**Background**

A marine research institute works from its own ship and studies the seabed where scuba divers cannot go. It needs a crewed submersible with a manipulator arm. A small firm is to build it to order, as one craft for one owner. It must therefore be repairable on board, and every test is done on the craft that goes to sea.

**Goals**

- Carry four people to 900 m: a pilot and an observer with a view all round, and two divers who can leave and return at depths down to 180 m.
- Work with one arm of seven functions that reaches at least 2.4 m from its shoulder. It lifts 77 kg at full stretch and 1,340 N at half reach.
- Film the work from beside the arm, and bring up at least ten samples kept apart.
- Hover within 3° of level, and move ahead, up and sideways.
- Surface without electric power or compressed air, even with the arm caught.

**Constraints**

- Yearly volume: one.
- At most 12.7 t in air and 8.5 m long, to suit the ship's cradle.
- Lifted at one point by the ship's 75 mm pin.
- A bow line pulls up to 3 kN ahead, and is let go from inside.
- 28 V supply, able to give 12 kW to propulsion and the arm's drive together.
- Each hatch opens by hand with at most 150 N.
- Windows follow ASME PVHO-1.
- Built for sea water.

The maker is a subsea fabrication yard with foundries, forges, plastics moulders, machining, sheet and plate work, coded welding and electronics assembly within reach.

The designer's answer:

**What 900 m and one lifting pin ask**

The sea presses with 1,025 x 9.81 x 900 = 9.05 MPa, taken as 9.1. Every closed space must either carry that, be full of oil, or be open to the sea. For a lift in a swell I take twice the weight: 12.7 t x 9.81 x 2 = 249 kN on one eye.

**A clear sphere for two, a metal chamber for two**

One clear sphere for all four would be about 2.1 m inside. At equal stress its wall grows to 181 mm and it displaces 7.8 m³, which is 8 t of a 12.7 t craft. The divers' pressure would also pull its acrylic in tension. A metal sphere with windows loses the all-round view.

So pilot and observer sit in an acrylic sphere of 1,473 mm inside and 127 mm wall. Its inner face sees 1.5 x 9.1 x 863.5³ / (863.5³ - 736.5³) = 36 MPa, in compression. Hatch seat and penetration plate sit in cones whose apex is the sphere's centre, so they bear square to the acrylic. The hemispheres are bought cast and bonded. The cabin must then pass the hatch's 480 mm bore, so its floor is in two halves and the seats and console unscrew.

**A chamber that welding does not weaken**

6061-T6 softens beside a weld, and this hull is welded throughout. Annealed 5083 does not. The trunk's thick hatch seat is still 6061, the same piece as the sphere's. The shell, 1,500 mm across and 100 mm thick, carries 9.1 x 750 / 100 = 68 MPa. The spun heads, 80 mm thick, carry 43 MPa. The divers' trunk is 50 mm thick, and 80 mm where it pierces the shell, to replace the metal cut out. The half shells are bent from slabs, and the openings are bored after welding.

Each viewport has two windows: a 60° cone that the sea seats, and a flat disc that the divers' pressure seats. One cone alone would be pushed out from inside.

**A frame that floods, and foam that balances it**

Two 150 x 100 x 12 keels carry the masts, sphere, arm and bow gear. Closed boxes of that wall would crush, so they flood, through 18 mm holes or open ends. Round tubes that are welded shut stand the pressure and stay dry. The lift eye is 50 mm thick and keeps 96 mm of width beside its 80 mm hole: 249,000 / 4,800 = 52 MPa.

Syntactic foam of 0.48 kg/L lies on deck, on the tanks and low in the bow. Two trim flasks take up the difference between dives.

**Nine thrusters filled with oil**

Four push ahead, three up and two across, at about 500 N each. A dry housing needs a shaft seal for 91 bar, where a lip seal takes 5. I fill each housing with oil and let a spring-loaded compensator hold it 0.5 bar above the sea. The propeller needs 16 N m at 550 rpm, or 0.92 kW, from a 0.93 kW motor. To take one off, the propeller end is unscrewed and two set screws are eased; the housing then slides out of its collar nose first.

**An arm worked by cylinders**

Electric joints would put a large gear unit in its own housing at shoulder, elbow and wrist, and the arm would carry that weight. Cylinders at 69 bar are light, and shut valves hold the load. Less a tenth for friction, the joints stand so:

- Swing: 600 N m. With the arm stretched and the craft heeled 10°, load and arm ask about 2.6 kN m x sin 10° = 450 N m, reckoned from the swing axis, 0.1 m behind the shoulder pin.
- Lift: an 80 mm bore gives 31.2 kN x 104 mm = 3.25 kN m. The payload asks 755 N x 2.66 m = 2.0, and the arm's own weight perhaps 0.5 more. Fully raised it has 1.6 and fully lowered 2.25, where the stretched arm asks about 0.8 and 2.0.
- Elbow: 1.85 kN m at its weakest, fully opened, against 1.2 for the payload and about 0.2 for the forearm.
- Wrist pitch: 1.37 kN m in mid-range and 0.77 at the raised end, against 0.64 for the payload and perhaps 0.1 for wrist and hand.
- Yaw gives about 620 N m in mid-range. Its axis stands upright when the arm is level, so it sees mainly side loads.
- Roll gives 100 N m, which holds 77 kg up to 130 mm off its axis.
- Jaw: 300 N m, geared to both fingers. Friction alone will not hold 77 kg, so heavy finds need a lip or handle.

The links are folded 6061-T6 halves welded into boxes. Pins are 316 stainless in phenolic bushes, which bear 17,350 / (25 x 20) = 35 MPa at the elbow, counting only the 20 mm inside the boss. The pump's 9.5 L/min covers the lift's 6.6 L/min at 12°/s.

**Letting go of the battery and the arm**

A lead drop weight of 1.2 t in water needs about 2,200 L more foam to float it. Together they add 2.4 t in air and break the mass limit. The battery is heavy already, so it is the weight: fourteen 2 V cells of 1,150 Ah, 32 kWh, in a stainless pod under the keels.

The pod hangs on two pinned eyes and the arm stands on one. A hand pump in the sphere draws the pins, so neither current nor air is needed. The arm's eye holds 3.25 kN m / 110 mm = 30 kN, which shears its 20 mm pin at 47 MPa. The pod's plugs pull apart, and a cutter severs the arm's hoses.

**Seeing and keeping the catch**

A camera boom hangs to port, clear of the arm, and its parallelogram keeps the camera's platform level. A suction nozzle beside the jaw feeds twelve bins on a conveyor, and a lidded basket takes large pieces. The bow line's ring lies behind an air-drawn plunger on the equipment bar.

**Making one**

One craft pays for no dies. Sections are sawn, plate is cut by laser or plasma, and the rest is turned, milled, bent or spun. The side panels are laser-cut from sheet, and the skids and the sphere's two gaskets are vacuum-formed. Propellers are sintered from nylon powder. Pivot holes are reamed in line after welding. Cylinders, actuators, valves, penetrators, lamps, cameras and gas flasks are bought.

**Leads, assembly and service**

Leads enter the sphere through the bottom plate and run along the frame, with a slack bight at each moving joint. Frame, chamber and tanks are welded first. Then come the switchgear, blow cylinders and hydraulics, next the sphere, windows and hatches, then pod, the other gas cylinders and thrusters, and last boom, bin conveyor, arm and panels. Pod, thrusters and arm come off again without cutting, so for them repair on board is met; the welded chamber and the bonded sphere need the yard.

**Check against the brief**

- Four people: met, with two seats in the clear sphere and two benches in the chamber.
- 900 m: to be tested. I estimate yield at the trunk's opening at about 1.6 times that depth.
- Lock-out at 180 m: missed as yet. The craft carries only air and oxygen, and air at that depth holds 0.21 x 19 = 4 bar of oxygen, which is poisonous. A helium mix with its own cylinders and lines must be added. The chamber is also to be tested under inside pressure.
- Seven functions, and reach: met, 2.66 m from shoulder pin to fingertips against 2.4.
- 77 kg at full stretch: met at lift, elbow and pitch by the sums above, for a load with a lip or handle. At full stretch the wrist is raised 28° and has 1.1 kN m for its 0.74. At its raised end 0.77 is too close to call until wrist and hand are weighed. The bearings of the swing and roll units are to be confirmed with their makers.
- 1,340 N at half reach: met in mid-range, missed with the upper arm fully raised with the elbow at the end of its travel, or with the wrist bent more than about 17° up or 37° down, where the arm stalls. In mid-range the load asks at most 1.8 kN m of the lift's 3.25, 2.1 of the elbow's 4.5 and 1.14 of the wrist's 1.37, and the arm's own weight at most 0.5, 0.2 and 0.1 more. Larger cylinders would want more oil and load the arm's one eye harder, so I ask the buyer: is mid-range enough?
- Filming: met, by the boom's camera. Samples: met, twelve bins for ten.
- Level within 3°: to be tested. The weight estimate is good to about 0.1 t, so foam is cut to suit at the trim dive. Movement in all three directions: met, by four, three and two thrusters.
- Surfacing without power or air: missed as yet, and to be tested once the foam is right. Without the pod the craft is barely stable and may rise about 45° bow up; blowing the tanks first, if there is air, eases that. Foam must move from low in the bow to higher up, by a stability sum for the craft without its pod, with and without its arm, which may cost some view. For such a rise all four people have lap belts, round the seat backs and through slots in the benches; glue only keeps the webbing from slipping.
- Mass: about 11.0 t estimated, to be weighed. Length: met, 7.54 m of 8.5.
- One-point lift: the 75 mm pin fits; the welds of lifting beam, masts and keels are still to be reckoned at 249 kN, and the frame is then to be proof-loaded.
- Bow line: the pull of 3 kN is met, with about 69 MPa in the bar, where welded 6061-T6 yields at about 105. Release under full pull is to be tested. The plunger rubs on both ring and jaws, so friction of 0.15 takes 2 x 0.15 x 3,000 = 900 N, and 0.3, which wet metal can well reach, takes 1,800 N. A 9.5 mm piston would give only 1,030 N, and the line would have to be slackened first. The piston is therefore 22 mm across: air at 14.5 MPa on the 267 mm² round the 12 mm plunger draws with 3,870 N, of which the return spring takes a part.
- 12 kW at 28 V: met. Nine thrusters at 42 A and the pump at 68 A draw 446 A, or 12.5 kW. That leaves 54 A of the 500 A fuse, so some of the lamps must be off at full thrust.
- Hatch effort: about 130 N on the two hinged hatches with gas springs, to be tested. The chamber's inner lid weighs 27 kg, and loose it would ask 265 N of one diver. So it is hinged at its aft edge, and has a grip of 4 N beyond its far edge: (265 x 378 + 4 x 743) / 763 = 135 N, met from inside. Pushed from below, at the edge of the bore, it asks 159 N and misses, so a catch holds it open whenever the chamber is empty. That doesn't cure the miss: a spring at the lid's hinge must take up the 9 N too many.
- Windows: cone and flat disc are laid out to PVHO-1. They and the acrylic sphere, which counts as a window too, are to be confirmed at survey.
- Sea water: to be tested in service. Stainless screws sit in aluminium, with zinc anodes on the pod and the hydraulic shelf; how many more the frame needs, and where, is to be worked out before release.

One trade-off remains: the suction hose goes taut, and may pull off, with the arm stretched fully outboard.

The model below has neither the moved foam, the helium mix, the lid's spring nor larger arm cylinders yet. Next come:

1. Foam: do the stability sum, and draw the foam where it has to lie. This holds up the go-ahead for building.
2. Bow line and inner lid: add the lid's spring, then try both at full load, on the finished craft.
3. The buyer's answer on the arm, which holds up the order for its cylinders and the pump, and the making of its links and eye.
4. Helium mix: size its cylinders before the stability sum, which must count them.

design.py (build123d, millimetres) builds the pieces and their assembly, and ends with product, the parts list, where each made piece names the folder of its shop programs. Its other words: bodies: what moves as one, the first standing still; joins: how the copies of a body hold; joints: a tree, each at 0 in the pose drawn; stops: copies that meet at the end of a range; loops: pins that close a linkage; couples: gears, screws, belts and cables; cables: drawn only; order: each copy with the way it comes from, and how far; show: about six seconds of the product at work; carries: the load of its use; yearly: how many are made in a year; spec: the ratings, loads, sizes and flows of such a product; drives: what moves each axis; tools: tool points with their payload; balances: it walks, flies, swims or balances; fills: oil, gas, sand, potting or vacuum in a vessel, not drawn. Part 1 of 7:

FILE: design.py
"""A four-person research submersible with an acrylic pilot sphere, an aft diving chamber
a seven-function hydraulic arm to starboard and a camera boom to port. The bow points to -y, port is +x."""

from math import acos, asin, atan2, cos, degrees, dist, hypot, pi, radians, sin, sqrt, tan

from build123d import *


# ---------------------------------------------------------------- sizes
ROOT_GAP = 0.1  # left where a weld runs along a curved face
PITCH = {3: 0.5, 6: 1.0, 8: 1.25, 10: 1.5, 12: 1.75, 16: 2.0, 20: 2.5, 24: 3.0}  # ISO metric coarse
CLEAR = {3: 3.4, 6: 6.6, 8: 9.0, 10: 11.0, 12: 13.5, 16: 17.5}  # ISO 273 clearance holes
SUNK_HEAD = {10: (22.4, 6), 16: (33.6, 10)}  # ISO 10642: head and key
REAMED = 0.03  # pivot holes lie this far over their pins
PIN_THREAD = {16: 12, 25: 20}
NUT = {12: (18, 10.8), 16: (24, 14.8), 20: (30, 10)}  # across flats, height: M12 and M16 to ISO 4032, M20 to ISO 4035
STUD = 12  # lamps and instruments screw in by an M12 stud, as long as their plate is thick
FLOOD_D, FLOOD_END = 18, 40  # every closed box section is open to the sea, which would crush it otherwise, and lets its air out at the top

# Pilot sphere
SPHERE_Z, SPHERE_RI, SPHERE_RO = 2150, 736.5, 863.5
HATCH_OPENING, PLATE_OPENING = 603.9, 550.8  # the polar openings, across their inner edges; each is a cone with its apex at the sphere's centre
PLUG_SLOPE = tan(radians(30))  # of the cone that centres a hatch in its seat
GASKET_T, INSERT_H, INSERT_LAND, RETAINER_T = 6, 150, 10, 12
SEAT_LOW, PLATE_HIGH = 655, 667  # inner faces of the two inserts, from the sphere's centre
SEAT_BORE, HATCH_D, HATCH_LID, HATCH_PLUG = 480, 600, 35, 50
SEAT_SCREW_R, PLATE_POST_R, PLATE_BOLT_R = 264, 235, 275
LEAD_SPOTS, GAS_SPOTS, RETAINER_D = (140, 8, 22.5), (55, 3, 90), (670, 620)  # radius, count and first angle of the plate's penetrators
HATCH_SEAL_R, HATCH_SEAL_CORD, HATCH_GROOVE, ARM_SCREW_Y = 286, 6, 5.1, (115, 195)
HINGE_Y, HINGE_Z, HINGE_FLOOR, HINGE_W, HINGE_H, HINGE_L, LID_OPEN = 345, 52, 12, 65, 75, 110, 115
HINGE_NOSE, HINGE_ARM_W = 35, 40
BALANCE_Y, BALANCE_R, BALANCE_ANGLES = 300, 70, (110, 95)  # from the hinge: a gas spring's anchor, and its pin on the sphere's and on the trunk's hatch
BALANCE_PIN, BALANCE_LUG_R, BALANCE_LUG_T = 10, 13, 8
DOG_D, DOG_ROD_D, DOG_REACH, JACK_R, JACK_L, HANDLE_Z = 36, 25, 215, 202, 35, 95
DOG_Z = -INSERT_H - RETAINER_T - 4 - DOG_ROD_D / 2
FLOOR_Z, FLOOR_D, FLOOR_T = -575, 880, 8
CONSOLE_W, CABIN_T, SEAT_W = 230, 6, 320
CABIN_FOOT, CABIN_SCREW, SEAT_FOOT_W, SEAT_LEG_Y = 50, 36, 130, 178  # a folded foot and its screws from the middle of the sheet
FOOT_Z = FLOOR_Z + FLOOR_T + CABIN_T / 2
BELT_W, BELT_RISE, BENCH_BELT = 50, 110, (500, -330)  # lap belts: their webbing, their height up a seat's back, and their place on a bench
CONSOLE_LINE = [(-330, FOOT_Z), (-330, -260), (-130, -90), (215, -90), (215, FOOT_Z)]
SEAT_LINE = [(-130, FOOT_Z), (-130, -380), (250, -380), (390, 150)]
SWITCHES = [(x, y) for y in (50, 90) for x in (-75, -25, 25, 75)]  # on the console's slope
BOARD_W, BOARD_H, BOARD_T, BOARD_HOLES = 150, 100, 1.6, [(x, y) for x in (-70, 0, 70) for y in (-45, 45)]
BOARD_Z, CONSOLE_VALVES = (-495, -375), [(x, y) for y in (45, 165) for x in (-78, 78)]  # blow, vent, trim and tow release

# Aft chamber
CHAMBER_Y, CHAMBER_Z, CHAMBER_R, CHAMBER_L = 2330, 1850, 750, 940
SHELL_WALL, HEAD_WALL = 100, 80
CHAMBER_RI, HEAD_RI = CHAMBER_R - SHELL_WALL, CHAMBER_R - HEAD_WALL
SHELL_TAPER = 3 * (SHELL_WALL - HEAD_WALL)  # the shell's bore runs out to the heads' at one in three
PORT_Y, PORT_D, PORT_FLANGE, PORT_CLEAR, PORT_RETAINER, PORT_SCREW_R = 2570, 340, 400, 203, 380, 178
PORT_LOW, PORT_HIGH = 625, 792  # inner seat and outer face of a viewport's boss, from the chamber's axis
WINDOW_D, WINDOW_T, WINDOW_BEVEL, WINDOW_SLOPE = 208, 105, 5, tan(radians(30))  # dry face, thickness, the seal's bevel and the cone
INNER_WINDOW_D, INNER_WINDOW_T, INNER_BEVEL, INNER_SEAT, INNER_SCREW_R = 259.5, 45, 7, 260, 150  # the window that holds the divers' pressure in
PORT_RIM, PORT_SIGHT, PORT_RING_T = PORT_LOW - INNER_WINDOW_T, 225, 8
TRUNK_Y, TRUNK_D, TRUNK_WALL, TRUNK_TOP, LOCKOUT_Z = 2290, 700, 50, 1330, 880
TRUNK_BORE, TRUNK_TAPER = 540, (1070, 1100)  # the wall thickens inward where it passes the shell, and makes up for the opening
INNER_HINGE_Y, INNER_HINGE_Z, INNER_OPEN = 378, 46, 105  # the inner hatch's pin, from the trunk's axis and top
INNER_FLAT, INNER_CATCH = 309, 40  # where the lid's flange is flat, and its catch from the pin
SADDLE_Y = (1895, 2765)
DECK_Z, DECK_W, DECK_Y, FOAM_L, FOAM_H = 2620, 1200, 2340, 600, 230
DECK_T, FLANK_FOAM, FLANK_Y, FLANK_Z = 20, (1040, 320, 230), (1280, 1720), 1930
FOAM_GRIP, FOAM_DENSITY, KEEL_FOAM = 148, 0.48, (1020, 390, 390)

# Frame
BOX_W, BOX_H, BOX_WALL, BOX_R = 150, 100, 12, 16
KEEL_X, KEEL_Z, KEEL_FRONT, MAST_Y, MAST_TOP = 620, 430, -1740, 1000, 3300
KEEL_TOP = KEEL_Z + BOX_H
CROSS_Y = (KEEL_FRONT + BOX_W / 2, -1200, -300, MAST_Y - 25)
LIMB_X, LIMB_Y, POST_Y, STUB_END, STUB_FLOOD = 1120, -1200, -820, 1230, 100  # the arm stands on its stub, and the boom hangs from the port outrigger
PEDESTAL_X, PEDESTAL_T = 380, 25
PEDESTAL_TOP = SPHERE_Z - PLATE_HIGH - INSERT_H
BEARER_Z = PEDESTAL_TOP - PEDESTAL_T - BOX_H / 2
UPPER_Z, LOWER_Z, STERN_Y, TAIL_Y = 2340, 1290, 3680, 4450
UPPER_BALL, LOWER_BALL, BAR_BALL = 260, 210, 120
UPPER_TUBE, LOWER_TUBE, TAIL_TUBE, STERN_TUBE, THIN_TUBE, BAR_TUBE = (200, 16), (140, 12), (120, 12), (90, 10), (60, 6), (75, 8)
LIFT_HALF, LIFT_CROWN, LIFT_END_H, LIFT_H, LIFT_W, LIFT_SOLE = 1000, 330, 250, 400, 200, 25

# Ballast tanks and side panels, along the tank from its nose
TANK_X, TANK_Y, TANK_TOE, TANK_W, TANK_L = 1370, -470, 3.5, 380, 2440
TANK_TOP, TANK_CHIN, TANK_NOTCH, TANK_BOTTOM, TANK_STEP = 2470, 2100, 1980, 1385, 1010
TANK_T, TANK_SKIN, PANEL_T = 15, 20, 20
TANK_END_T, LONGERON_PLUG_T = 30, 25  # these close the dry longerons against the sea
TANK_INSIDE = TANK_W - TANK_T - TANK_SKIN
TANK_MID = -TANK_SKIN - TANK_INSIDE / 2
PANELS = [[(-5, 2085), (996, 1965), (996, 2485), (-5, 2470)], [(1004, 1365), (1456, 1312), (1456, 2485), (1004, 2485)],
          [(1464, 1312), (1976, 1312), (1976, 2485), (1464, 2485)], [(1984, 1312), (2450, 1365), (2450, 2470), (1984, 2485)]]
PANEL_SCREWS = [[(50, 2150), (945, 2040), (945, 2415), (50, 2415)],
                *([(y, z) for y in ends for z in (1430, 2415)] for ends in ((1060, 1405), (1515, 1925), (2035, 2390)))]
RETURN_SCREWS = (1440, 1900)
OUTRIGGER_Z, OUTRIGGER_END, POD_D, POD_L = 2200, -900, 200, 415

# Gas racks between the cylinders
RACK_X, RACK_Z, RACK_Y, RACK_T, BAND_Y = 1045, 840, (330, 750), 25, (403, 677, 1200)
AIR_D, AIR_L, AIR_RISE, AIR_FRONT = 290, 1450, 158, -20
OXYGEN_D, OXYGEN_L, OXYGEN_RISE, OXYGEN_FRONT = 235, 1400, 120, 80
TRIM_D, TRIM_L = 280, 640
BLOW_D, BLOW_L, BLOW_Z, BLOW_FRONT, CRADLE_Y = 310, 1700, 860, -230, (-40, 860)

# Equipment bar
BAR_Z, BAR_APEX, BAR_CENTRE, BAR_CORNER, BAR_KNEE = 2815, -1890, 100, (1170, -1580), (1065, -380, 2600)
HOOP_NODE, SIGN_W, SIGN_H, FOOT_T = (480, -600, 3040), 740, 190, 12
TOP_HEAD = (-900, -1540)

# Thruster, along its axis from the tip
MOTOR_D, MOTOR_BORE, NOSE_L, TUBE_END, BELL_END = 180, 150, 200, 790, 940
SEAL_LAND, SEAL_L, SPIGOT_L, HOUSING_THREAD = 155, 14, 40, 152  # M152 x 2
BEARING_Z, MOTOR_SCREW_R, COUPLING_Z = (754, 880), 64, 790
HUB_Z, HUB_L, HUB_D, BLADES = 946, 60, 70, 4
DRIVE_PIN_L = 40
SHROUD_Z, SHROUD_L, LINER_D, LINER_WALL, SHROUD_T = 915, 190, 400, 8, 4
SHROUD_LINE = [(188, 2), (214, 2), (240, SHROUD_L)]
COLLAR_Z, COLLAR_L, COLLAR_D, CONNECTOR_Z, SPIDER_Z = 540, 150, 220, 340, 932
SPIDER_HUB, SPIDER_SCREW_R, SPOT_FACE = 124, 51, (32, 2)  # the connector seals on a spot face
NOSE_FLOOR, NOSE_TAP, SEA_INLET, FILL_Z, MOTOR_OIL = 130, (16, 24), (8, 40), 280, 6.5  # the housing holds so many litres of oil, which its compensator keeps just over the sea's pressure
LIFT_THRUSTER, BOW_THRUSTER, STERN_LEVELS, LUG_REACH = (1410, -855, 1735), (-460, -620, 1150), (2060, 1570), 175

# Battery pod, and at the bow: skids, bin tray, basket and guard
SKID_IN, SKID_OUT, SKID_AFT, SKID_FRONT, SKID_ROUND, SKID_WALL, SKID_EDGE, SKID_DRAFT = 550, 1150, -680, -1620, 330, 8, 28, 3
SKID_CUT = {1: ((1150, -1560), (1000, -1620)), -1: ((1150, -1080), (700, -1620))}  # the slanted corner of each skid
SKID_SCREW_Y, SKID_LID_T = (-1000, -790), 20
BATTERY_W, BATTERY_L, BATTERY_Y, BATTERY_T, BATTERY_LID = 1044, 1220, 730, 10, 12
CELL, CELL_PITCH, CELL_SHIFT, POST_X, POST_H = (490, 148, 370), 150, -65, 180, 22  # a bulkhead parts the cells from the pod's oil reserve
TRAY_Y, TRAY_T, TRAY_R, TRAY_TOP, BINS = -1400, 12, 330, 856, 12
CHAIN_R, SPROCKET_TEETH = 193, 25  # six links to a bin
BIN_D, BIN_H, BIN_WALL, BIN_PITCH = 254, 254, 6, 290
CHAIN_H = TRAY_TOP - KEEL_TOP - 2 * TRAY_T - BIN_H - 0.8  # the bins run close under the tray's top
SPROCKET_X = (BINS * BIN_PITCH - 2 * pi * CHAIN_R) / 4
TRAY_POSTS, PLENUM_AT, STILL_AT = (-250, 0, 250), (640, -1570), (240, -135)
PLENUM_LINE, PLENUM_H, PLENUM_TURN, OUTLET_Z, INLET_D, OUTLET_D = [(32.6, 2), (62, 2), (128, 170)], 170.8, 122, 81, 65, 45
BASKET_W, BASKET_FRONT, BASKET_TOP, BASKET_BAYS, BASKET_R, LID_HINGE_X = 1180, -2090, 880, 5, 50, 330
BASKET_D, BASKET_H = KEEL_FRONT - BASKET_FRONT, BASKET_TOP - KEEL_Z - 18
BAY = (BASKET_W - 2 * BASKET_R) / BASKET_BAYS
PRONG_X, PRONG_TIP, PRONG_POST_Y, RAIL_Z, RAIL_X, RAIL_END_Z = 430, -2950, -2380, 700, 770, 780
SHEAVE_AT, SHEAVE_D = (835, 510), 280

# Emergency releases. The battery pod hangs by an eye in each keel, and the arm stands by one in its stub; a hand pump in the sphere draws their pins
RELEASE_Y, RIB_Y, EYE_D, EYE_L, EYE_WELL = 700, 40, 40, 75, 50
BLOCK_ENDS, BLOCK_W, BLOCK_H, BLOCK_SCREW_Y, BLOCK_TAP = (-55, 80), 110, 70, 42, 20
RELEASE_PIN_D, RELEASE_PIN_Z, RELEASE_STROKE, PULLER_BORE, PULLER_L, PULLER_THREAD = 20, 50, 75, 50, 170, (36, 2)
DOWEL_D, DOWEL_L, DOWEL_X, ARM_BASE_W, ARM_BEARER_H, HAND_PUMP_FOOT = 10, 20, 85, 220, 80, 90
OIL_SPOT = (82, 1, 270)  # the releases' own penetrator, which keeps their oil away from air and oxygen

# Rotary actuators: flange, body, length, screw circle, screw, output holes
LARGE = dict(flange=210, body=140, length=270, circle=175, screw=12, output=[(x, y) for x in (-50, 50) for y in (-22, 22)])
SMALL = dict(flange=140, body=100, length=130, circle=120, screw=8, output=[(x, y) for x in (-36, 36) for y in (-17, 17)])
ACTUATOR_FLANGE, ARM_BASE_T, TURRET_T = 12, 25, 20

# Arm: each link's z runs along it, and its pins along y
ARM_HEADING, LIFT_POSE, ELBOW_POSE = -113, 8, 168
OIL_BAR, SWING_RANGE, ROLL_RANGE = 69, (-135, 135), (-180, 180)
SHOULDER_AHEAD, SHOULDER_Z, UPPER_L, FORE_OFFSET, FORE_L, WRIST_L, YAW_L = 100, 1180, 1150, 150, 690, 350, 74
UPPER_W, FORE_W, LINK_T, LINK_R, TURRET_W, WRIST_BOX = 150, 176, 5, 16, 110, 80
LIFT_RANGE, ELBOW_RANGE, PITCH_RANGE, YAW_RANGE, JAW_RANGE = (0, 110), (0, 130), (-50, 50), (-35, 35), (0, 35)
LIFT_BASE, LIFT_EYE, ELBOW_BASE, ELBOW_EYE = (20, 470), (57, -88), (25, 590), (-29, 147)  # cylinder pins
PITCH_BASE, PITCH_LEVER, YAW_BASE, YAW_LEVER = 330, 72, (85, 120), 80
FINGER_X, FINGER_Z, FINGER_L, FINGER_TAIL, JAW_BASE, PALM_W, NOZZLE_X = 40, 110, 186, 60, 150, 79, 225
GEAR_MODULE, FINGER_T = 4, 12
BOSS_D, BOSS_WALL, BUSH_D, BUSH_L, BUSH_FLANGE = 45, 8, 32, 20, 4.5

# Camera boom, in its own upright plane
BOOM_HEADING, KNEE, BOOM_LEAN, BOOM_LINK, BOOM_SLOPE, BOOM_DROP = -52, (400, 700), 13, 550, 47, (130, -150)
BOOM_W, STRUT_OUT, BEAM_D, LINK_BOX, BOOM_RANGE = 220, 12.25, 150, (120, 200), (-35, 12)
BOOM_BASE, BOOM_EYE, PLATFORM_RISE, PAN_AHEAD = (-40, 480), (-85, -100), 90, 40
TILT_Z, CAMERA_RISE, CAMERA_D, STAR_X, RING_X, LAMP_R, HEAD_T = 220, 200, 190, 230, 30, 205, 8
STAR_FACE = STAR_X + STUD / 2
PAN_POSE, TILT_POSE, TOP_PAN, TOP_TILT = -150, -25, -85, 35
BOOM_SWING, PAN_RANGES, TILT_RANGE = (-38, 42), ((0, 200), (-45, 45)), (-30, 40)


# ---------------------------------------------------------------- places
X, Y, Z = Vector(1, 0, 0), Vector(0, 1, 0), Vector(0, 0, 1)
SIDE, FRONT = Location(Plane.YZ), Location(Plane.XZ)  # stand a plate up along, or across, the craft
ON_BASE, HANGING = (Align.CENTER, Align.CENTER, Align.MIN), (Align.CENTER, Align.CENTER, Align.MAX)


def at(origin, z=Z, x=None):
    """The place whose z points along z, and whose x comes nearest to x."""
    z = Vector(z).normalized()
    x = Vector(x if x is not None else X if abs(z.X) < 0.9 else Y)
    return Location(Plane(origin, x_dir=x - z * x.dot(z), z_dir=z))


def point(place, *xyz):
    return (place * Pos(*xyz)).position


def heading(place, way=Z):
    return point(place, *way) - place.position


def mirrored(v):
    v = Vector(v)
    return Vector(-v.X, v.Y, v.Z)


def pair(*places, about="XY"):
    """Port places, then their starboard twins, for a piece that is symmetric about the plane named."""
    sx, sz = {"XY": (1, -1), "YZ": (-1, 1), "XZ": (1, 1)}[about]
    return [*places, *(at(mirrored(p.position), sz * mirrored(heading(p)), sx * mirrored(heading(p, X))) for p in places)]


def polar(radius, angle):
    return radius * cos(radians(angle)), radius * sin(radians(angle))


def circle_of(radius, count, start=0):
    return [polar(radius, start + 360 * k / count) for k in range(count)]


def leaving(centre, toward, ball, stock):
    """Where a square-cut tube starts whose bore sits on a ball node."""
    centre = Vector(centre)
    return centre + (Vector(toward) - centre).normalized() * (sqrt(ball**2 / 4 - (stock[0] / 2 - stock[1]) ** 2) + ROOT_GAP)


def spanning(a, b, stock, ball_a, ball_b):
    return leaving(a, b, ball_a, stock), leaving(b, a, ball_b, stock)


def along(a, b, *cuts):
    """The place of a tube from a to b; its x lies toward the normal of the first slanted cut."""
    return at(a, Vector(b) - Vector(a), next((c for c in cuts if c is not None), None))


def mitre(a, corner, b):
    return (Vector(corner) - Vector(a)).normalized() + (Vector(b) - Vector(corner)).normalized()


def opening_edges(opening):
    """Radius and height of a polar opening's inner and outer edge."""
    return [polar(radius, degrees(acos(opening / 2 / SPHERE_RI))) for radius in (SPHERE_RI, SPHERE_RO)]


def seat_slope(opening):
    return tan(asin(opening / 2 / SPHERE_RI))


def cone_radius(opening, z):
    """Radius of a polar insert at z from the sphere's centre, inside its gasket."""
    return z * seat_slope(opening) - GASKET_T * hypot(1, seat_slope(opening))


SPHERE, CHAMBER = Pos(0, 0, SPHERE_Z), Pos(0, CHAMBER_Y, CHAMBER_Z)
HATCHES = [SPHERE * Pos(0, 0, SEAT_LOW + INSERT_H), Pos(0, TRUNK_Y, LOCKOUT_Z) * Rot(0, 180, 0)]
HATCH_PINS = [h * Pos(0, HINGE_Y, HINGE_Z) * SIDE for h in HATCHES]
INNER_HINGE = Pos(0, TRUNK_Y + INNER_HINGE_Y, TRUNK_TOP + INNER_HINGE_Z)
TRUNK_LOW = LOCKOUT_Z + INSERT_H - (TRUNK_D / 2 - TRUNK_WALL - ROOT_GAP - cone_radius(HATCH_OPENING, SEAT_LOW)) / seat_slope(HATCH_OPENING)
VIEWPORTS = pair(at((0, PORT_Y, CHAMBER_Z), X), about="XZ")
WALL_BOARD = CHAMBER * at((polar(618, 45)[0], 0, polar(618, 45)[1]), (-1, 0, -1), -Y)
SLOPE = SPHERE * at((0, *CONSOLE_LINE[1]), (0, CONSOLE_LINE[1][1] - CONSOLE_LINE[2][1], CONSOLE_LINE[2][0] - CONSOLE_LINE[1][0])) * Pos(0, 0, CABIN_T / 2)
SEAT_BACK = at((0, *SEAT_LINE[2]), (0, SEAT_LINE[3][0] - SEAT_LINE[2][0], SEAT_LINE[3][1] - SEAT_LINE[2][1]))
BOARDS = [SPHERE * at((0, CONSOLE_LINE[0][0] + CABIN_T / 2, z), Y) for z in BOARD_Z]
CONSOLE_TOP = SPHERE * Pos(0, 0, CONSOLE_LINE[2][1] + CABIN_T / 2)
MONITOR, JOYSTICK = CONSOLE_TOP * Pos(0, -40), CONSOLE_TOP * Pos(0, 140)
SEATS = [Pos(s * (CONSOLE_W + SEAT_W + 10) / 2, 0, SPHERE_Z) for s in (1, -1)]


def screw_pair(x, y, z):
    """Two screws on the cabin's sheet whose middle lies at z."""
    return [Pos(s * x, y, z + CABIN_T / 2) for s in (1, -1)]


# The cabin's screws, from the middle of the console or of a seat
CONSOLE_FEET, BACK_FEET = screw_pair(HAND_PUMP_FOOT, CONSOLE_LINE[0][0] - CABIN_SCREW, FOOT_Z), screw_pair(80, CONSOLE_LINE[4][0] - CABIN_SCREW, FOOT_Z)
SEAT_FEET, LEG_FEET = (screw_pair(45, y - CABIN_SCREW, FOOT_Z) for y in (SEAT_LINE[0][0], SEAT_LEG_Y))
BACK_TOPS, LEG_TOPS = screw_pair(45, CONSOLE_LINE[3][0] - 25, CONSOLE_LINE[3][1]), screw_pair(45, SEAT_LEG_Y + CABIN_SCREW, SEAT_LINE[1][1])
HAND_PUMP = SPHERE * CONSOLE_FEET[0] * Pos(-HAND_PUMP_FOOT, 0)

TANK = Pos(TANK_X, TANK_Y, 0) * Rot(0, 0, TANK_TOE)
TANK_AFT, TANK_OUT = heading(TANK, Y), heading(TANK, X)


def on_tank(origin, normal, way):
    """Where the line from a point of the craft meets a face of the port tank."""
    return lambda *p: Vector(p) + way * ((point(TANK, *origin) - Vector(p)).dot(normal) / way.dot(normal))


on_tank_wall, on_tank_nose = on_tank((-TANK_W, 0, 0), TANK_OUT, X), on_tank((0, 0, 0), TANK_AFT, Y)
UPPER_NODE, LOWER_NODE = Vector(KEEL_X, STERN_Y, UPPER_Z), Vector(KEEL_X, STERN_Y, LOWER_Z)
TAIL_NODE, TAIL_HEAD = Vector(0, TAIL_Y, LOWER_Z), Vector(0, TAIL_Y, UPPER_Z)
CORNER, CENTRE, HOOP_FOOT = Vector(*BAR_CORNER, BAR_Z), Vector(BAR_CENTRE, BAR_APEX, BAR_Z), Vector(KEEL_X, MAST_Y - BOX_H / 2 - FOOT_T, HOOP_NODE[2])
LONGERON_ROOT = point(TANK, -150, TANK_L, UPPER_Z)

# Straight tubes: start, end, and the normals of the cuts that are not square
UPPER_LONGERON = (LONGERON_ROOT, leaving(UPPER_NODE, LONGERON_ROOT, UPPER_BALL, UPPER_TUBE), TANK_AFT)
LOWER_LONGERON = (Vector(KEEL_X, MAST_Y + BOX_H / 2, LOWER_Z), leaving(LOWER_NODE, LOWER_NODE - Y, LOWER_BALL, LOWER_TUBE))
STERN_CROSS = spanning(UPPER_NODE, mirrored(UPPER_NODE), STERN_TUBE, UPPER_BALL, UPPER_BALL)
STERN_UPRIGHT = spanning(LOWER_NODE, UPPER_NODE, STERN_TUBE, LOWER_BALL, UPPER_BALL)
TAIL_BOOM = spanning(LOWER_NODE, TAIL_NODE, TAIL_TUBE, LOWER_BALL, LOWER_BALL)
TAIL_POST = spanning(TAIL_NODE, TAIL_HEAD, STERN_TUBE, LOWER_BALL, LOWER_BALL)
TAIL_STAY = spanning(UPPER_NODE, TAIL_HEAD, THIN_TUBE, UPPER_BALL, LOWER_BALL)
BAR_MIDDLE = (mirrored(CENTRE), CENTRE, mitre(mirrored(CORNER), mirrored(CENTRE), CENTRE), mitre(mirrored(CENTRE), CENTRE, CORNER))
BAR_PORT = (CENTRE, CORNER, BAR_MIDDLE[3], mitre(CENTRE, CORNER, BAR_KNEE))
BAR_STARBOARD = tuple(mirrored(v) for v in BAR_PORT)
BAR_SIDE = (CORNER, leaving(BAR_KNEE, CORNER, BAR_BALL, BAR_TUBE), BAR_PORT[3])
BAR_BRACE = spanning(BAR_KNEE, HOOP_NODE, THIN_TUBE, BAR_BALL, BAR_BALL)
HOOP_FRONT = spanning(HOOP_NODE, mirrored(HOOP_NODE), THIN_TUBE, BAR_BALL, BAR_BALL)
HOOP_SIDE = (HOOP_FOOT, leaving(HOOP_NODE, HOOP_FOOT, BAR_BALL, THIN_TUBE), -Y)
TANK_STUB = (Vector(KEEL_X + BOX_W / 2, MAST_Y, 0), on_tank_wall(0, MAST_Y, 0), None, TANK_OUT)
OUTRIGGER = (Vector(LIMB_X, OUTRIGGER_END, OUTRIGGER_Z + BOX_W / 2), on_tank_nose(LIMB_X, 0, OUTRIGGER_Z + BOX_W / 2), None, TANK_AFT)
PRONG_Z = KEEL_Z - THIN_TUBE[0] / 2
PRONG = (Vector(PRONG_X, PRONG_TIP, PRONG_Z), Vector(PRONG_X, KEEL_FRONT + 110, PRONG_Z), Vector(0, 1, -1))
BAR_FEET = [*pair(Pos(*BAR_KNEE[:2], TANK_TOP + FOOT_T / 2) * Rot(0, 0, 90 + TANK_TOE), about="XZ"), *pair(at(HOOP_FOOT + Y * FOOT_T / 2, -Y, Z), about="XZ")]
FOOT_HOLES = (-70, 70)

# Bent tubes: the corners of their centre lines
RAIL_END_Y = KEEL_FRONT - 12
RAIL_LINE = [(RAIL_X, RAIL_END_Y, RAIL_END_Z), (RAIL_X, RAIL_END_Y - 110, RAIL_END_Z), (RAIL_X, PRONG_POST_Y, RAIL_Z)]
RAIL_LINE += [tuple(mirrored(p)) for p in RAIL_LINE[::-1]]
WHISKER_LINE = [(0, 0, 2400), (0, 90, 2400), (-620, 130, 1930), (0, 90, 2130), (0, 0, 2130)]
LOOP_LINE = [(0, -75, 0), (270, -75, 0), (270, 75, 0), (0, 75, 0)]
GUARD_STOCK, WHISKER_STOCK, LOOP_STOCK, RAIL_STOCK = (35, 3, 105), (12, 0, 24), (20, 0, 60), (*THIN_TUBE, 240)  # diameter, wall, bend radius
STERN_RAIL_ROOT, STERN_RAIL_TUBE, STERN_RAIL_L, STERN_RAIL_Z, COPE_D = TANK * Pos(-20, TANK_L), (30, 3), 2250, (2060, 1430), 35.25
GUARD_WAY, GUARD_TOP = point(STERN_RAIL_ROOT, 0, STERN_RAIL_L, 0) - Vector(KEEL_X, STERN_Y), 2260
GUARD_LINE = [(GUARD_WAY.length, 0, z) for z in (GUARD_TOP, LOWER_Z)]
GUARD_LINE = [tuple(leaving(Z * UPPER_Z, GUARD_LINE[0], UPPER_BALL, GUARD_STOCK)), *GUARD_LINE, tuple(leaving(Z * LOWER_Z, GUARD_LINE[1], LOWER_BALL, GUARD_STOCK))]

# Thrusters: two upright at the bow, one across the bow, four ahead, one upright and one across at the stern.
# Each one's x points at its lug.
COLLAR_MID = COLLAR_Z + COLLAR_L / 2
THRUSTERS = [*pair(at(LIFT_THRUSTER, Z, -X), about="XZ"), at(BOW_THRUSTER, X, Z),
             *pair(*(at((KEEL_X + LUG_REACH, STERN_Y - COLLAR_MID, z), Y, -X) for z in STERN_LEVELS), about="XZ"),
             at((0, STERN_Y + LUG_REACH, UPPER_Z - COLLAR_MID), Z, -Y), at((-COLLAR_MID, TAIL_Y - LUG_REACH, 1950), X, Y)]
LUGS = [t * Pos(0, 0, COLLAR_MID) * FRONT for t in THRUSTERS]

# Arm
ARM = Pos(-LIMB_X, LIMB_Y, 0) * Rot(0, 0, ARM_HEADING)
SWING = ARM * Pos(0, 0, KEEL_TOP + ARM_BASE_T)
TURRET = SWING * Pos(0, 0, LARGE["length"])
UPPER = ARM * Pos(SHOULDER_AHEAD, 0, SHOULDER_Z) * Rot(0, LIFT_POSE, 0)
FORE = UPPER * Pos(0, 0, UPPER_L) * Rot(0, ELBOW_POSE, 0)
WRIST = FORE * Pos(-FORE_OFFSET, 0, FORE_L)
YAW = WRIST * Pos(0, 0, WRIST_L)
ROLL = YAW * Pos(0, 0, YAW_L)
HAND = ROLL * Pos(0, 0, SMALL["length"]) * Rot(0, 0, 90)
FINGERS = [HAND * Pos(s * FINGER_X, 0, FINGER_Z) for s in (-1, 1)]

# Releases: z runs from the beam's face into it, and x along it toward the puller
RELEASES = [*pair(at((KEEL_X, RELEASE_Y, KEEL_Z), Z, Y), about="XZ"), at((-LIMB_X, LIMB_Y, KEEL_TOP), -Z, X)]
PULLER = at((BLOCK_ENDS[1], 0, RELEASE_PIN_Z), X, Y)
BLOCK_SCREWS, DOWELS = [at((0, s * BLOCK_SCREW_Y, 0), -Z) for s in (1, -1)], [at((s * DOWEL_X, 0, 0), -Z) for s in (1, -1)]
HOSE_GATE = (-900, -900)  # where the arm's hoses pass their cutter
CUTTER = Pos(*HOSE_GATE, KEEL_TOP + STUD) * Rot(0, 0, 138)

# Camera boom and the two camera heads
BOOM = Pos(LIMB_X, LIMB_Y, 0) * Rot(0, 0, BOOM_HEADING)
BOOM_DRIVE = BOOM * Pos(0, 0, OUTRIGGER_Z - 12) * Rot(180, 0, 0)
BOOM_TOP = OUTRIGGER_Z - 12 - SMALL["length"] - 12
KNEE_PIN = BOOM * Pos(KNEE[0], 0, KNEE[1])
BEAM, LINK = KNEE_PIN * Rot(0, -BOOM_LEAN, 0), KNEE_PIN * Rot(0, 90 - BOOM_SLOPE, 0)
FOOT_PIN = KNEE_PIN * Pos(BOOM_DROP[0], 0, BOOM_DROP[1])
STRUT = FOOT_PIN * Rot(0, 90 - BOOM_SLOPE, 0)
PLATFORM = KNEE_PIN * Pos(polar(BOOM_LINK, BOOM_SLOPE)[0], 0, polar(BOOM_LINK, BOOM_SLOPE)[1])
TIE_ROD = (point(BOOM, 150, BOOM_W / 2 + 20, BOOM_TOP), point(BOOM, KNEE[0] + 45, BOOM_W / 2 + 20, KNEE[1] + 30), Z)
PANS = [PLATFORM * Pos(PAN_AHEAD, 0, PLATFORM_RISE + 12), Pos(*TOP_HEAD, BAR_Z + BAR_TUBE[0] / 2 + 12)]
YOKES = [p * Rot(0, 0, turn) for p, turn in zip(PANS, (PAN_POSE, TOP_PAN))]
TILTS = [y * Pos(0, 0, TILT_Z) * Rot(0, tilt, 0) for y, tilt in zip(YOKES, (TILT_POSE, TOP_TILT))]
TILT_DRIVES = [y * at((0, -SMALL["length"] / 2, TILT_Z), Y) for y in YOKES]
TILT_OUTPUTS = [t * at((0, -SMALL["length"] / 2, 0), Y) for t in TILTS]
CAMERAS = [t * at((0, 0, CAMERA_RISE), X) for t in TILTS]
LAMP_SPOTS = [polar(LAMP_R, a) for a in (-28, 40, 140, 208)]


class Ram:
    """A hydraulic cylinder from a base pin to a lever's pin. It is ordered with the stroke that the joint's range needs."""

    def __init__(self, bore, rod, base, eye, pivot, axis, swing, pins, widths):
        self.bore, self.rod, self.base, self.eye, self.pivot, self.axis, self.pins, self.widths = bore, rod, base, eye, pivot, axis, pins, widths
        eyes = [pivot + (eye - pivot).rotate(Axis((0, 0, 0), axis), angle) for angle in swing]
        self.length, spans = (eye - base).length, [(e - base).length for e in eyes]
        self.closed = int(min(spans)) - 2
        self.stroke = int(max(spans)) + 3 - self.closed
        way = (eye - base).normalized()
        self.barrel, self.tip = at(base, way, axis.cross(way)), at(eye, way, axis.cross(way))


def xz(place, spot):
    return point(place, spot[0], 0, spot[1])


ACROSS = heading(ARM, Y)
RAMS = {
    "Lift": Ram(80, 36, xz(UPPER, LIFT_BASE), xz(UPPER, LIFT_EYE), UPPER.position, -ACROSS, LIFT_RANGE, (25, 25), (UPPER_W - 11, TURRET_W - 25)),
    "Elbow": Ram(80, 36, xz(UPPER, ELBOW_BASE), xz(FORE, ELBOW_EYE), FORE.position, -ACROSS, ELBOW_RANGE, (25, 25), (UPPER_W - 11, FORE_W - 11)),
    "Pitch": Ram(63, 25, xz(FORE, (-FORE_OFFSET, PITCH_BASE)), xz(WRIST, (PITCH_LEVER, 0)), WRIST.position, ACROSS, PITCH_RANGE, (25, 16), (FORE_W - 11, WRIST_BOX - 1)),
    "Yaw": Ram(40, 20, point(WRIST, 0, *YAW_BASE), point(YAW, 0, YAW_LEVER, 0), YAW.position, heading(YAW, X), YAW_RANGE, (16, 16), (WRIST_BOX - 1, TURRET_W - 21)),
    "Jaw": Ram(32, 16, xz(HAND, (JAW_BASE, FINGER_Z - FINGER_TAIL)), xz(FINGERS[0], (0, -FINGER_TAIL)), FINGERS[0].position, -heading(HAND, Y), JAW_RANGE, (16, 16), (PALM_W - 21, PALM_W - 22 - 2 * FINGER_T)),
    "Boom": Ram(40, 20, xz(BEAM, BOOM_BASE), xz(LINK, BOOM_EYE), KNEE_PIN.position, -heading(BOOM, Y), BOOM_RANGE, (25, 16), (BOOM_W - 11, WRIST_BOX - 1)),
}
# A gas spring pulls the sphere's hatch open, and another pushes the trunk's shut. Each passes its dead centre as its hatch stands open
BALANCERS = {f"{lid} balancer": Ram(18, 14, point(pin, BALANCE_Y, 0, 0), point(pin, *polar(BALANCE_R, angle), 0), pin.position, -heading(pin), (0, angle), (16, BALANCE_PIN),
                                    (HINGE_ARM_W, HINGE_ARM_W - 2 * BALANCE_LUG_T - 1)) for lid, pin, angle in zip(("Sphere", "Trunk"), HATCH_PINS, BALANCE_ANGLES)}


def chain_point(run):
    """The point of the bin chain at that distance along it."""
    half = 2 * SPROCKET_X + pi * CHAIN_R
    side, run = (1, run) if run < half else (-1, run - half)
    turn = max(run - 2 * SPROCKET_X, 0) / CHAIN_R
    return side * (min(run, 2 * SPROCKET_X) - SPROCKET_X + CHAIN_R * sin(turn)), -side * CHAIN_R * cos(turn)


TRAY = Pos(0, TRAY_Y, KEEL_TOP + TRAY_T)
BIN_SPOTS = [chain_point((2 * SPROCKET_X + 100 + k * BIN_PITCH) % (BINS * BIN_PITCH)) for k in range(BINS)]
CONVEYOR = Pos(-SPROCKET_X, TRAY_Y, TRAY_TOP)
BASKET = Pos(0, (BASKET_FRONT + KEEL_FRONT) / 2, KEEL_Z)
LID_HINGES = [Pos(x, BASKET_FRONT + HINGE_Y - 10, BASKET_TOP) * Rot(0, 0, 180) for x in (LID_HINGE_X, -LID_HINGE_X)]
HINGES = HATCHES + LID_HINGES
SHELF, SWITCHGEAR = Pos(0, -720, KEEL_TOP + STUD), Pos(0, 350, KEEL_TOP - 15)
MANIFOLD, PUMP, SUCTION = SHELF * Pos(-200, 180, 0), SHELF * Pos(300, -170, 0), SHELF * Pos(-330, -170, 0)
MANIFOLD_SIZE, VALVES = (330, 150, 120), [(x, y) for y in (-28, 28) for x in range(-140, 141, 40)]
MANIFOLD_SCREWS, LEVELS = [(-120, -60), (120, 60)], {"A": 97, "P": 72, "B": 47, "T": 22}
FILTER, COMPENSATOR, ANODE_SPOTS = SHELF * Pos(150, 200), SHELF * Pos(400, 200), [(-60, -270), (-520, -270)]
PLENUM = Pos(*PLENUM_AT, TRAY_TOP + PLENUM_H) * Rot(0, 0, PLENUM_TURN) * Rot(180, 0, 0)
FOOT_SCREWS, CONTACTORS = [(-100, -120), (100, 120)], [(x, y) for y in (-140, 0, 140) for x in (-130, 0, 130)] + [(-225, 0)]
MASTER_AT, COVER_SCREW_R, COVER_PORT, COVER_SEAL = (225, 0), 328, (155, -60), (2, 1.6)  # the gasket's thickness, free and squeezed
COVER_SCREWS = circle_of(COVER_SCREW_R, 12)
COVER_LINE = [(0, 2), (290, 2), (300, 168), (345, 168)]
TAB_HOLE = 65
BRACE_TAB = along(*BAR_BRACE, Z) * Pos(THIN_TUBE[0] / 2, 0, 440) * FRONT
STROBE_TAB = at(CORNER + (CENTRE - CORNER).normalized() * 110, CENTRE - CORNER, Y) * Pos(BAR_TUBE[0] / 2, 0, 0) * FRONT
AFT_TAB = TANK * Pos(-30, 2050, TANK_TOP) * at((0, 0, 0), X, Z)
BOW_TAB = at((BASKET_W / 2, BASKET_FRONT + 70, KEEL_Z + 45), -Y, X)
CUTTER_TAB = at((*HOSE_GATE, KEEL_TOP + STUD / 2), Z, -Y) * Pos(-TAB_HOLE, 0)
TABS = [pair(t, about="XZ") for t in (BRACE_TAB, STROBE_TAB, AFT_TAB, BOW_TAB)]


def on_tab(tab, way):
    """The place of a lamp on a tab, on the face that looks most nearly that way."""
    out = heading(tab) * (1 if heading(tab).dot(way) > 0 else -1)
    return at(point(tab, TAB_HOLE, 0, 0) + out * STUD / 2, out)


# ---------------------------------------------------------------- sketches and stock forms
def outline(points):
    """A polygon; a third number rounds that corner."""
    with BuildSketch() as sketch:
        Polygon(*[tuple(p[:2]) for p in points], align=None)
        for x, y, radius in (p for p in points if len(p) > 2 and p[2]):
            fillet(sketch.vertices().sort_by_distance((x, y, 0))[0], radius)
    return sketch.sketch


def rectangle(width, height, radius=0, centre=(0, 0)):
    return outline([(centre[0] + sx * width / 2, centre[1] + sy * height / 2, radius) for sx, sy in ((-1, -1), (1, -1), (1, 1), (-1, 1))])


def disc(diameter, centre=(0, 0)):
    with BuildSketch() as sketch:
        with Locations(centre):
            Circle(diameter / 2)
    return sketch.sketch


def lobes(*circles):
    """The outline stretched round circles (x, y, radius), given anticlockwise."""
    rounds = list(zip(circles, circles[1:] + circles[:1]))
    normals = [degrees(atan2(b[1] - a[1], b[0] - a[0]) - acos((a[2] - b[2]) / dist(a[:2], b[:2]))) for a, b in rounds]
    with BuildSketch() as sketch:
        with BuildLine():
            for k, (a, b) in enumerate(rounds):
                CenterArc(a[:2], a[2], normals[k - 1], (normals[k] - normals[k - 1]) % 360)
                Line(*(Vector(c[:2]) + polar(c[2], normals[k]) for c in (a, b)))
        make_face()
    return sketch.sketch


def thickened(points, t, radius):
    """The section of a sheet whose middle runs through the points, bent to an inner radius; a third number is a radius of its own."""
    ways = [(Vector(b[:2]) - Vector(a[:2])).normalized() for a, b in zip(points, points[1:])]
    left, right = [], []
    for p, before, after in zip(points, ways[:1] + ways, ways + ways[-1:]):
        across = Z.cross(before + after) * (t / 2 / (1 + before.dot(after)))
        turn, inner = before.cross(after).Z, p[2] if len(p) > 2 else radius
        bent = inner and abs(turn) > 1e-6
        left.append((p[0] + across.X, p[1] + across.Y, bent and inner + t * (turn < 0)))
        right.append((p[0] - across.X, p[1] - across.Y, bent and inner + t * (turn > 0)))
    return outline(right + left[::-1])


def bore(diameter, depth):
    """In a part being built: a hole down from each current location."""
    Cylinder(diameter / 2, depth, align=HANGING, mode=Mode.SUBTRACT)


def tapped(size, depth):
    """In a part being built: a blind thread, with its tap drill three pitches deeper."""
    bore(size, depth)
    bore(round(size - PITCH[size], 2), depth + 3 * PITCH[size])


def plate(shape, t, holes=(), less=(), more=()):
    """A flat piece about its own middle plane, with holes (x, y, diameter), cut-outs and added lobes."""
    with BuildPart() as part:
        with BuildSketch():
            add([shape, *more])
            if less:
                add(list(less), mode=Mode.SUBTRACT)
            for x, y, diameter in holes:
                with Locations((x, y)):
                    Circle(diameter / 2, mode=Mode.SUBTRACT)
        extrude(amount=t / 2, both=True)
    return part.part


def drilled(spots, diameter):
    return [(x, y, diameter) for x, y in spots]


def strip(points, t, radius, width, holes=()):
    """A folded sheet: its section lies in x and y, its width along z. holes: (place, diameter), down through it."""
    section = thickened(points, t, radius)
    with BuildPart() as part:
        extrude(section, amount=width / 2, both=True)
        for place, diameter in holes:
            with Locations(place):
                bore(diameter, t + 1)
    return part.part


def flanged(web, t, radius, flanges, holes=()):
    """A web on z = 0 with flanges (start, end, height) folded up from its edges, which run anticlockwise."""
    lips = [(Plane((*a, 0), x_dir=(b[1] - a[1], a[0] - b[0], 0), z_dir=(a[0] - b[0], a[1] - b[1], 0)), dist(a, b),
             thickened([(-1, t / 2), (radius + t / 2, t / 2), (radius + t / 2, height)], t, radius)) for a, b, height in flanges]
    with BuildPart() as part:
        extrude(web, amount=t)
        for plane, length, section in lips:
            with BuildSketch(plane):
                add(section)
            extrude(amount=-length)
        for x, y, diameter in holes:
            with Locations((x, y, t)):
                bore(diameter, t)
    return part.part


def stock(section, length, cuts=(), holes=()):
    """A sawn length along z. cuts: (z, normal toward what is kept); holes: (place, diameter, depth)."""
    with BuildPart() as part:
        with BuildSketch(Plane.XY.offset(-200 * any(z == 0 for z, _ in cuts))):
            add(section)
        extrude(amount=length + 200 * len(cuts))
        for z, normal in cuts:
            split(bisect_by=Plane((0, 0, z), z_dir=normal), keep=Keep.TOP)
        for place, diameter, depth in holes:
            with Locations(place):
                bore(diameter, depth)
    return part.part


def pipe(diameter, wall):
    with BuildSketch() as sketch:
        Circle(diameter / 2)
        Circle(diameter / 2 - wall, mode=Mode.SUBTRACT)
    return sketch.sketch


def box_section(width=BOX_W, height=BOX_H, wall=BOX_WALL, radius=BOX_R):
    with BuildSketch() as sketch:
        RectangleRounded(width, height, radius)
        RectangleRounded(width - 2 * wall, height - 2 * wall, radius - wall, mode=Mode.SUBTRACT)
    return sketch.sketch


def member(section, a, b, *cuts):
    """The sawn length that runs from a to b, where along() places it."""
    length, back = (b - a).length, along(a, b, *cuts).inverse()
    normals = [(z, heading(back, c), way) for z, c, way in zip((0, length), cuts, (1, -1)) if c is not None]
    return stock(section, length, [(z, n * (way if n.Z > 0 else -way)) for z, n, way in normals])


def turned(points):
    """A piece revolved about z from its half section (radius, z); a third number reaches that point by an arc."""
    with BuildPart() as part:
        with BuildSketch(Plane.XZ):
            with BuildLine():
                for a, b in zip(points, points[1:] + points[:1]):
                    RadiusArc(a[:2], b[:2], b[2]) if len(b) > 2 else Line(a[:2], b[:2])
            make_face()
        revolve(axis=Axis.Z)
    return part.part


def stepped(*steps, start=0, hole=0):
    """A piece revolved from steps (diameter, z of the step's end)."""
    ends = [start, *(z for _, z in steps)]
    return turned([(hole / 2, start), *(p for (d, z), z0 in zip(steps, ends) for p in ((d / 2, z0), (d / 2, z))), (hole / 2, ends[-1])])


def with_holes(body, holes=(), threads=()):
    """holes: (place, diameter, depth); threads: (place, size, depth), blind."""
    with BuildPart() as part:
        add(body)
        for cut, rows in ((bore, holes), (tapped, threads)):
            for place, size, depth in rows:
                with Locations(place):
                    cut(size, depth)
    return part.part


def spun(points, t, radius):
    section = thickened(points, t, radius)
    with BuildPart() as part:
        with BuildSketch(Plane.XZ):
            add(section)
        revolve(axis=Axis.Z)
    return part.part


def bent(points, diameter, wall, radius):
    """A tube, or a rod if it has no wall, bent round the corners of its centre line."""
    section = pipe(diameter, wall) if wall else disc(diameter)
    with BuildPart() as part:
        with BuildLine() as path:
            FilletPolyline(*points, radius=radius)
        with BuildSketch(Plane(points[0], z_dir=Vector(points[1]) - Vector(points[0]))):
            add(section)
        sweep(path=path.line)
    return part.part


def radial(radius, angle, z):
    """A place on a round face, looking outward."""
    return at((*polar(radius, angle), z), (*polar(1, angle), 0), Z)


def studded(size, length, *steps):
    """A bought unit that screws in by a stud: the stud points to -z, the steps stand on z = 0."""
    return stepped((size, 0), *steps, start=-length)


def band(*circles):
    """A worm-drive band drawn tight round the circles."""
    inside, outside = (lobes(*((x, y, r + more) for x, y, r in circles)) for more in (0.05, 0.85))
    return plate(outside, 25, less=[inside])


# ---------------------------------------------------------------- standard parts
def cap_screw(size, length):
    """ISO 4762."""
    head, key = {3: (5.5, 2.5), 6: (10, 5), 8: (13, 6), 10: (16, 8), 12: (18, 10), 16: (24, 14)}[size]
    with BuildPart() as part:
        Cylinder(size / 2, length, align=HANGING)
        Cylinder(head / 2, size, align=ON_BASE)
        with BuildSketch(Plane.XY.offset(size)):
            RegularPolygon(key / 2, 6, major_radius=False)
        extrude(amount=-0.55 * size, mode=Mode.SUBTRACT)
    return part.part


def sunk_screw(size, length):
    """ISO 10642."""
    head, key = SUNK_HEAD[size]
    body = turned([(0, -length), (size / 2, -length), (size / 2, (size - head) / 2), (head / 2, 0), (0, 0)])
    with BuildPart() as part:
        add(body)
        with BuildSketch():
            RegularPolygon(key / 2, 6, major_radius=False)
        extrude(amount=-0.35 * size, mode=Mode.SUBTRACT)
    return part.part

def countersunk(body, size, places):
    """Holes for ISO 10642 screws through a plate or one wall of a box section."""
    with BuildPart() as part:
        add(body)
        with Locations(*places):
            CounterSinkHole(CLEAR[size] / 2, SUNK_HEAD[size][0] / 2, 2 * size, 90)
    return part.part


def hex_nut(size):
    flats, height = NUT[size]
    with BuildPart() as part:
        with BuildSketch():
            RegularPolygon(flats / 2, 6, major_radius=False)
            Circle(size / 2, mode=Mode.SUBTRACT)
        extrude(amount=height)
    return part.part


def make_propeller_nut():
    """ISO 7040 M16, with its nylon insert."""
    with BuildPart() as part:
        add(hex_nut(16))
        add(stepped((22, 19.6), start=NUT[16][1], hole=16))
    return part.part


def o_ring(inside, cord):
    with BuildPart() as part:
        Torus((inside + cord) / 2, cord / 2)
    return part.part


def set_screw(size, length):
    """ISO 4026."""
    with BuildPart() as part:
        Cylinder(size / 2, length, align=HANGING)
        with BuildSketch():
            RegularPolygon(size / 4, 6, major_radius=False)
        extrude(amount=-0.4 * size, mode=Mode.SUBTRACT)
    return part.part


def make_panel_washer():
    return stepped((40, 2), hole=8.4)


def dowel(diameter, length):
    return stepped((diameter, length))


def pivot_pin(diameter, grip):
    """Cold-drawn bar, threaded at both ends; its nuts seat on the shoulders, just clear of the fork."""
    size = PIN_THREAD[diameter]
    shoulder, relief = grip / 2 + 0.1, size / 2 - 0.7 * PITCH[size]
    end = shoulder + NUT[size][1] + 2
    half = [(diameter / 2, shoulder - 0.5), (diameter / 2 - 0.5, shoulder), (relief, shoulder), (relief, shoulder + 3),
            (size / 2, shoulder + 3), (size / 2, end - 1), (size / 2 - 1, end), (0, end)]
    return turned([(r, -z) for r, z in half[::-1]] + half)


# Pivot pins: diameter, grip, and their places, with z along the pin
def pin_at(place, x=0, z=0):
    return place * Pos(x, 0, z) * FRONT


PINS = {
    "Shoulder pin": (25, UPPER_W, [pin_at(UPPER), pin_at(UPPER, *LIFT_BASE), pin_at(UPPER, *ELBOW_BASE)]),
    "Turret pin": (25, TURRET_W, [pin_at(UPPER, *LIFT_EYE), YAW * SIDE]),
    "Elbow pin": (25, FORE_W, [pin_at(FORE), pin_at(FORE, *ELBOW_EYE), pin_at(FORE, -FORE_OFFSET, PITCH_BASE), pin_at(WRIST)]),
    "Lever pin": (16, WRIST_BOX + 20, [pin_at(WRIST, PITCH_LEVER), WRIST * Pos(0, *YAW_BASE) * SIDE, pin_at(LINK, *BOOM_EYE)]),
    "Yaw rod pin": (16, TURRET_W, [YAW * Pos(0, YAW_LEVER, 0) * SIDE]),
    "Finger pin": (16, PALM_W, [*(pin_at(f) for f in FINGERS), pin_at(HAND, JAW_BASE, FINGER_Z - FINGER_TAIL)]),
    "Knee pin": (25, BOOM_W + 24, [pin_at(KNEE_PIN)]),
    "Platform pin": (25, BOOM_W, [pin_at(BEAM, *BOOM_BASE), pin_at(PLATFORM)]),
    "Strut pin": (25, BOOM_W + 2 * STRUT_OUT + 50, [pin_at(FOOT_PIN), pin_at(PLATFORM, *BOOM_DROP)]),
    "Hinge pin": (16, HINGE_W, [*(h * Pos(0, HINGE_Y, HINGE_Z) * SIDE for h in HINGES), *(pin * Pos(BALANCE_Y, 0) for pin in HATCH_PINS), INNER_HINGE * SIDE]),
}


def pin_nuts(diameter):
    return [p * flip * Pos(0, 0, grip / 2 + 0.1) for d, grip, places in PINS.values() if d == diameter for p in places for flip in (Rot(0, 0, 0), Rot(180, 0, 0))]


def make_shoulder_pin():
    return pivot_pin(*PINS["Shoulder pin"][:2])


def make_turret_pin():
    return pivot_pin(*PINS["Turret pin"][:2])


def make_elbow_pin():
    return pivot_pin(*PINS["Elbow pin"][:2])


def make_lever_pin():
    return pivot_pin(*PINS["Lever pin"][:2])


def make_yaw_rod_pin():
    return pivot_pin(*PINS["Yaw rod pin"][:2])


def make_finger_pin():
    return pivot_pin(*PINS["Finger pin"][:2])


def make_knee_pin():
    return pivot_pin(*PINS["Knee pin"][:2])


def make_platform_pin():
    return pivot_pin(*PINS["Platform pin"][:2])


def make_strut_pin():
    return pivot_pin(*PINS["Strut pin"][:2])


def make_hinge_pin():
    return pivot_pin(*PINS["Hinge pin"][:2])


# ---------------------------------------------------------------- frame
BATTERY_BOLTS = [(s * KEEL_X, y) for s in (1, -1) for y in (-530, -140, 250)]
KEEL_L, MAST_L = MAST_Y + BOX_H / 2 - KEEL_FRONT, MAST_TOP - KEEL_TOP


def release_seat(beam, place):
    """The wall of a box section, drilled for a release: the eye's well, two dowels and the screws of the block."""
    holes = [(place * Rot(180, 0, 0), EYE_WELL, BOX_WALL), *((place * p, DOWEL_D - REAMED, BOX_WALL) for p in DOWELS)]
    return countersunk(with_holes(beam, holes), 10, [place * p for p in BLOCK_SCREWS])


def make_keel_beam():
    """Its underside takes the battery pod's release, and has flood holes over the tips of the pod's bolts."""
    bolts = [(at((0, BOX_H / 2, BATTERY_Y + y - KEEL_FRONT), Y), FLOOD_D, BOX_WALL) for x, y in BATTERY_BOLTS if x > 0]
    return release_seat(stock(box_section(), KEEL_L, holes=bolts), at((0, BOX_H / 2, RELEASE_Y - KEEL_FRONT), -Y, Z))


def flood(width, angle, z):
    """A hole through both walls of a box section."""
    return radial(width / 2, angle, z), FLOOD_D, width


def upright(length, holes=()):
    """A box section on end, which floods at its foot and vents at its head."""
    return stock(box_section(), length, holes=[*holes, *(flood(BOX_H, 90, z) for z in (FLOOD_END, length - FLOOD_END))])


def make_cross_beam():
    """It floods and vents whether it lies flat or stands on edge."""
    return stock(box_section(), 2 * KEEL_X - BOX_W, holes=[flood(BOX_H, 90, KEEL_X - BOX_W / 2), flood(BOX_W, 0, KEEL_X)])


def make_deck_stub():
    return stock(box_section(), STUB_END - KEEL_X - BOX_W / 2, holes=[flood(BOX_W, 0, STUB_FLOOD)])


def make_arm_stub():
    """A deck stub whose top takes the arm's release."""
    return release_seat(make_deck_stub(), at((0, -BOX_H / 2, LIMB_X - KEEL_X - BOX_W / 2), Y, Z))


def make_arm_bearer():
    """One on each side widens the stub's top to the arm's base"""
    return stock(rectangle((ARM_BASE_W - BOX_W) / 2, ARM_BEARER_H), ARM_BASE_W)


def make_mast():
    feet = [(at((0, -BOX_H / 2, HOOP_NODE[2] - KEEL_TOP + z), -Y), 12, BOX_WALL) for z in FOOT_HOLES]
    return upright(MAST_L, feet)
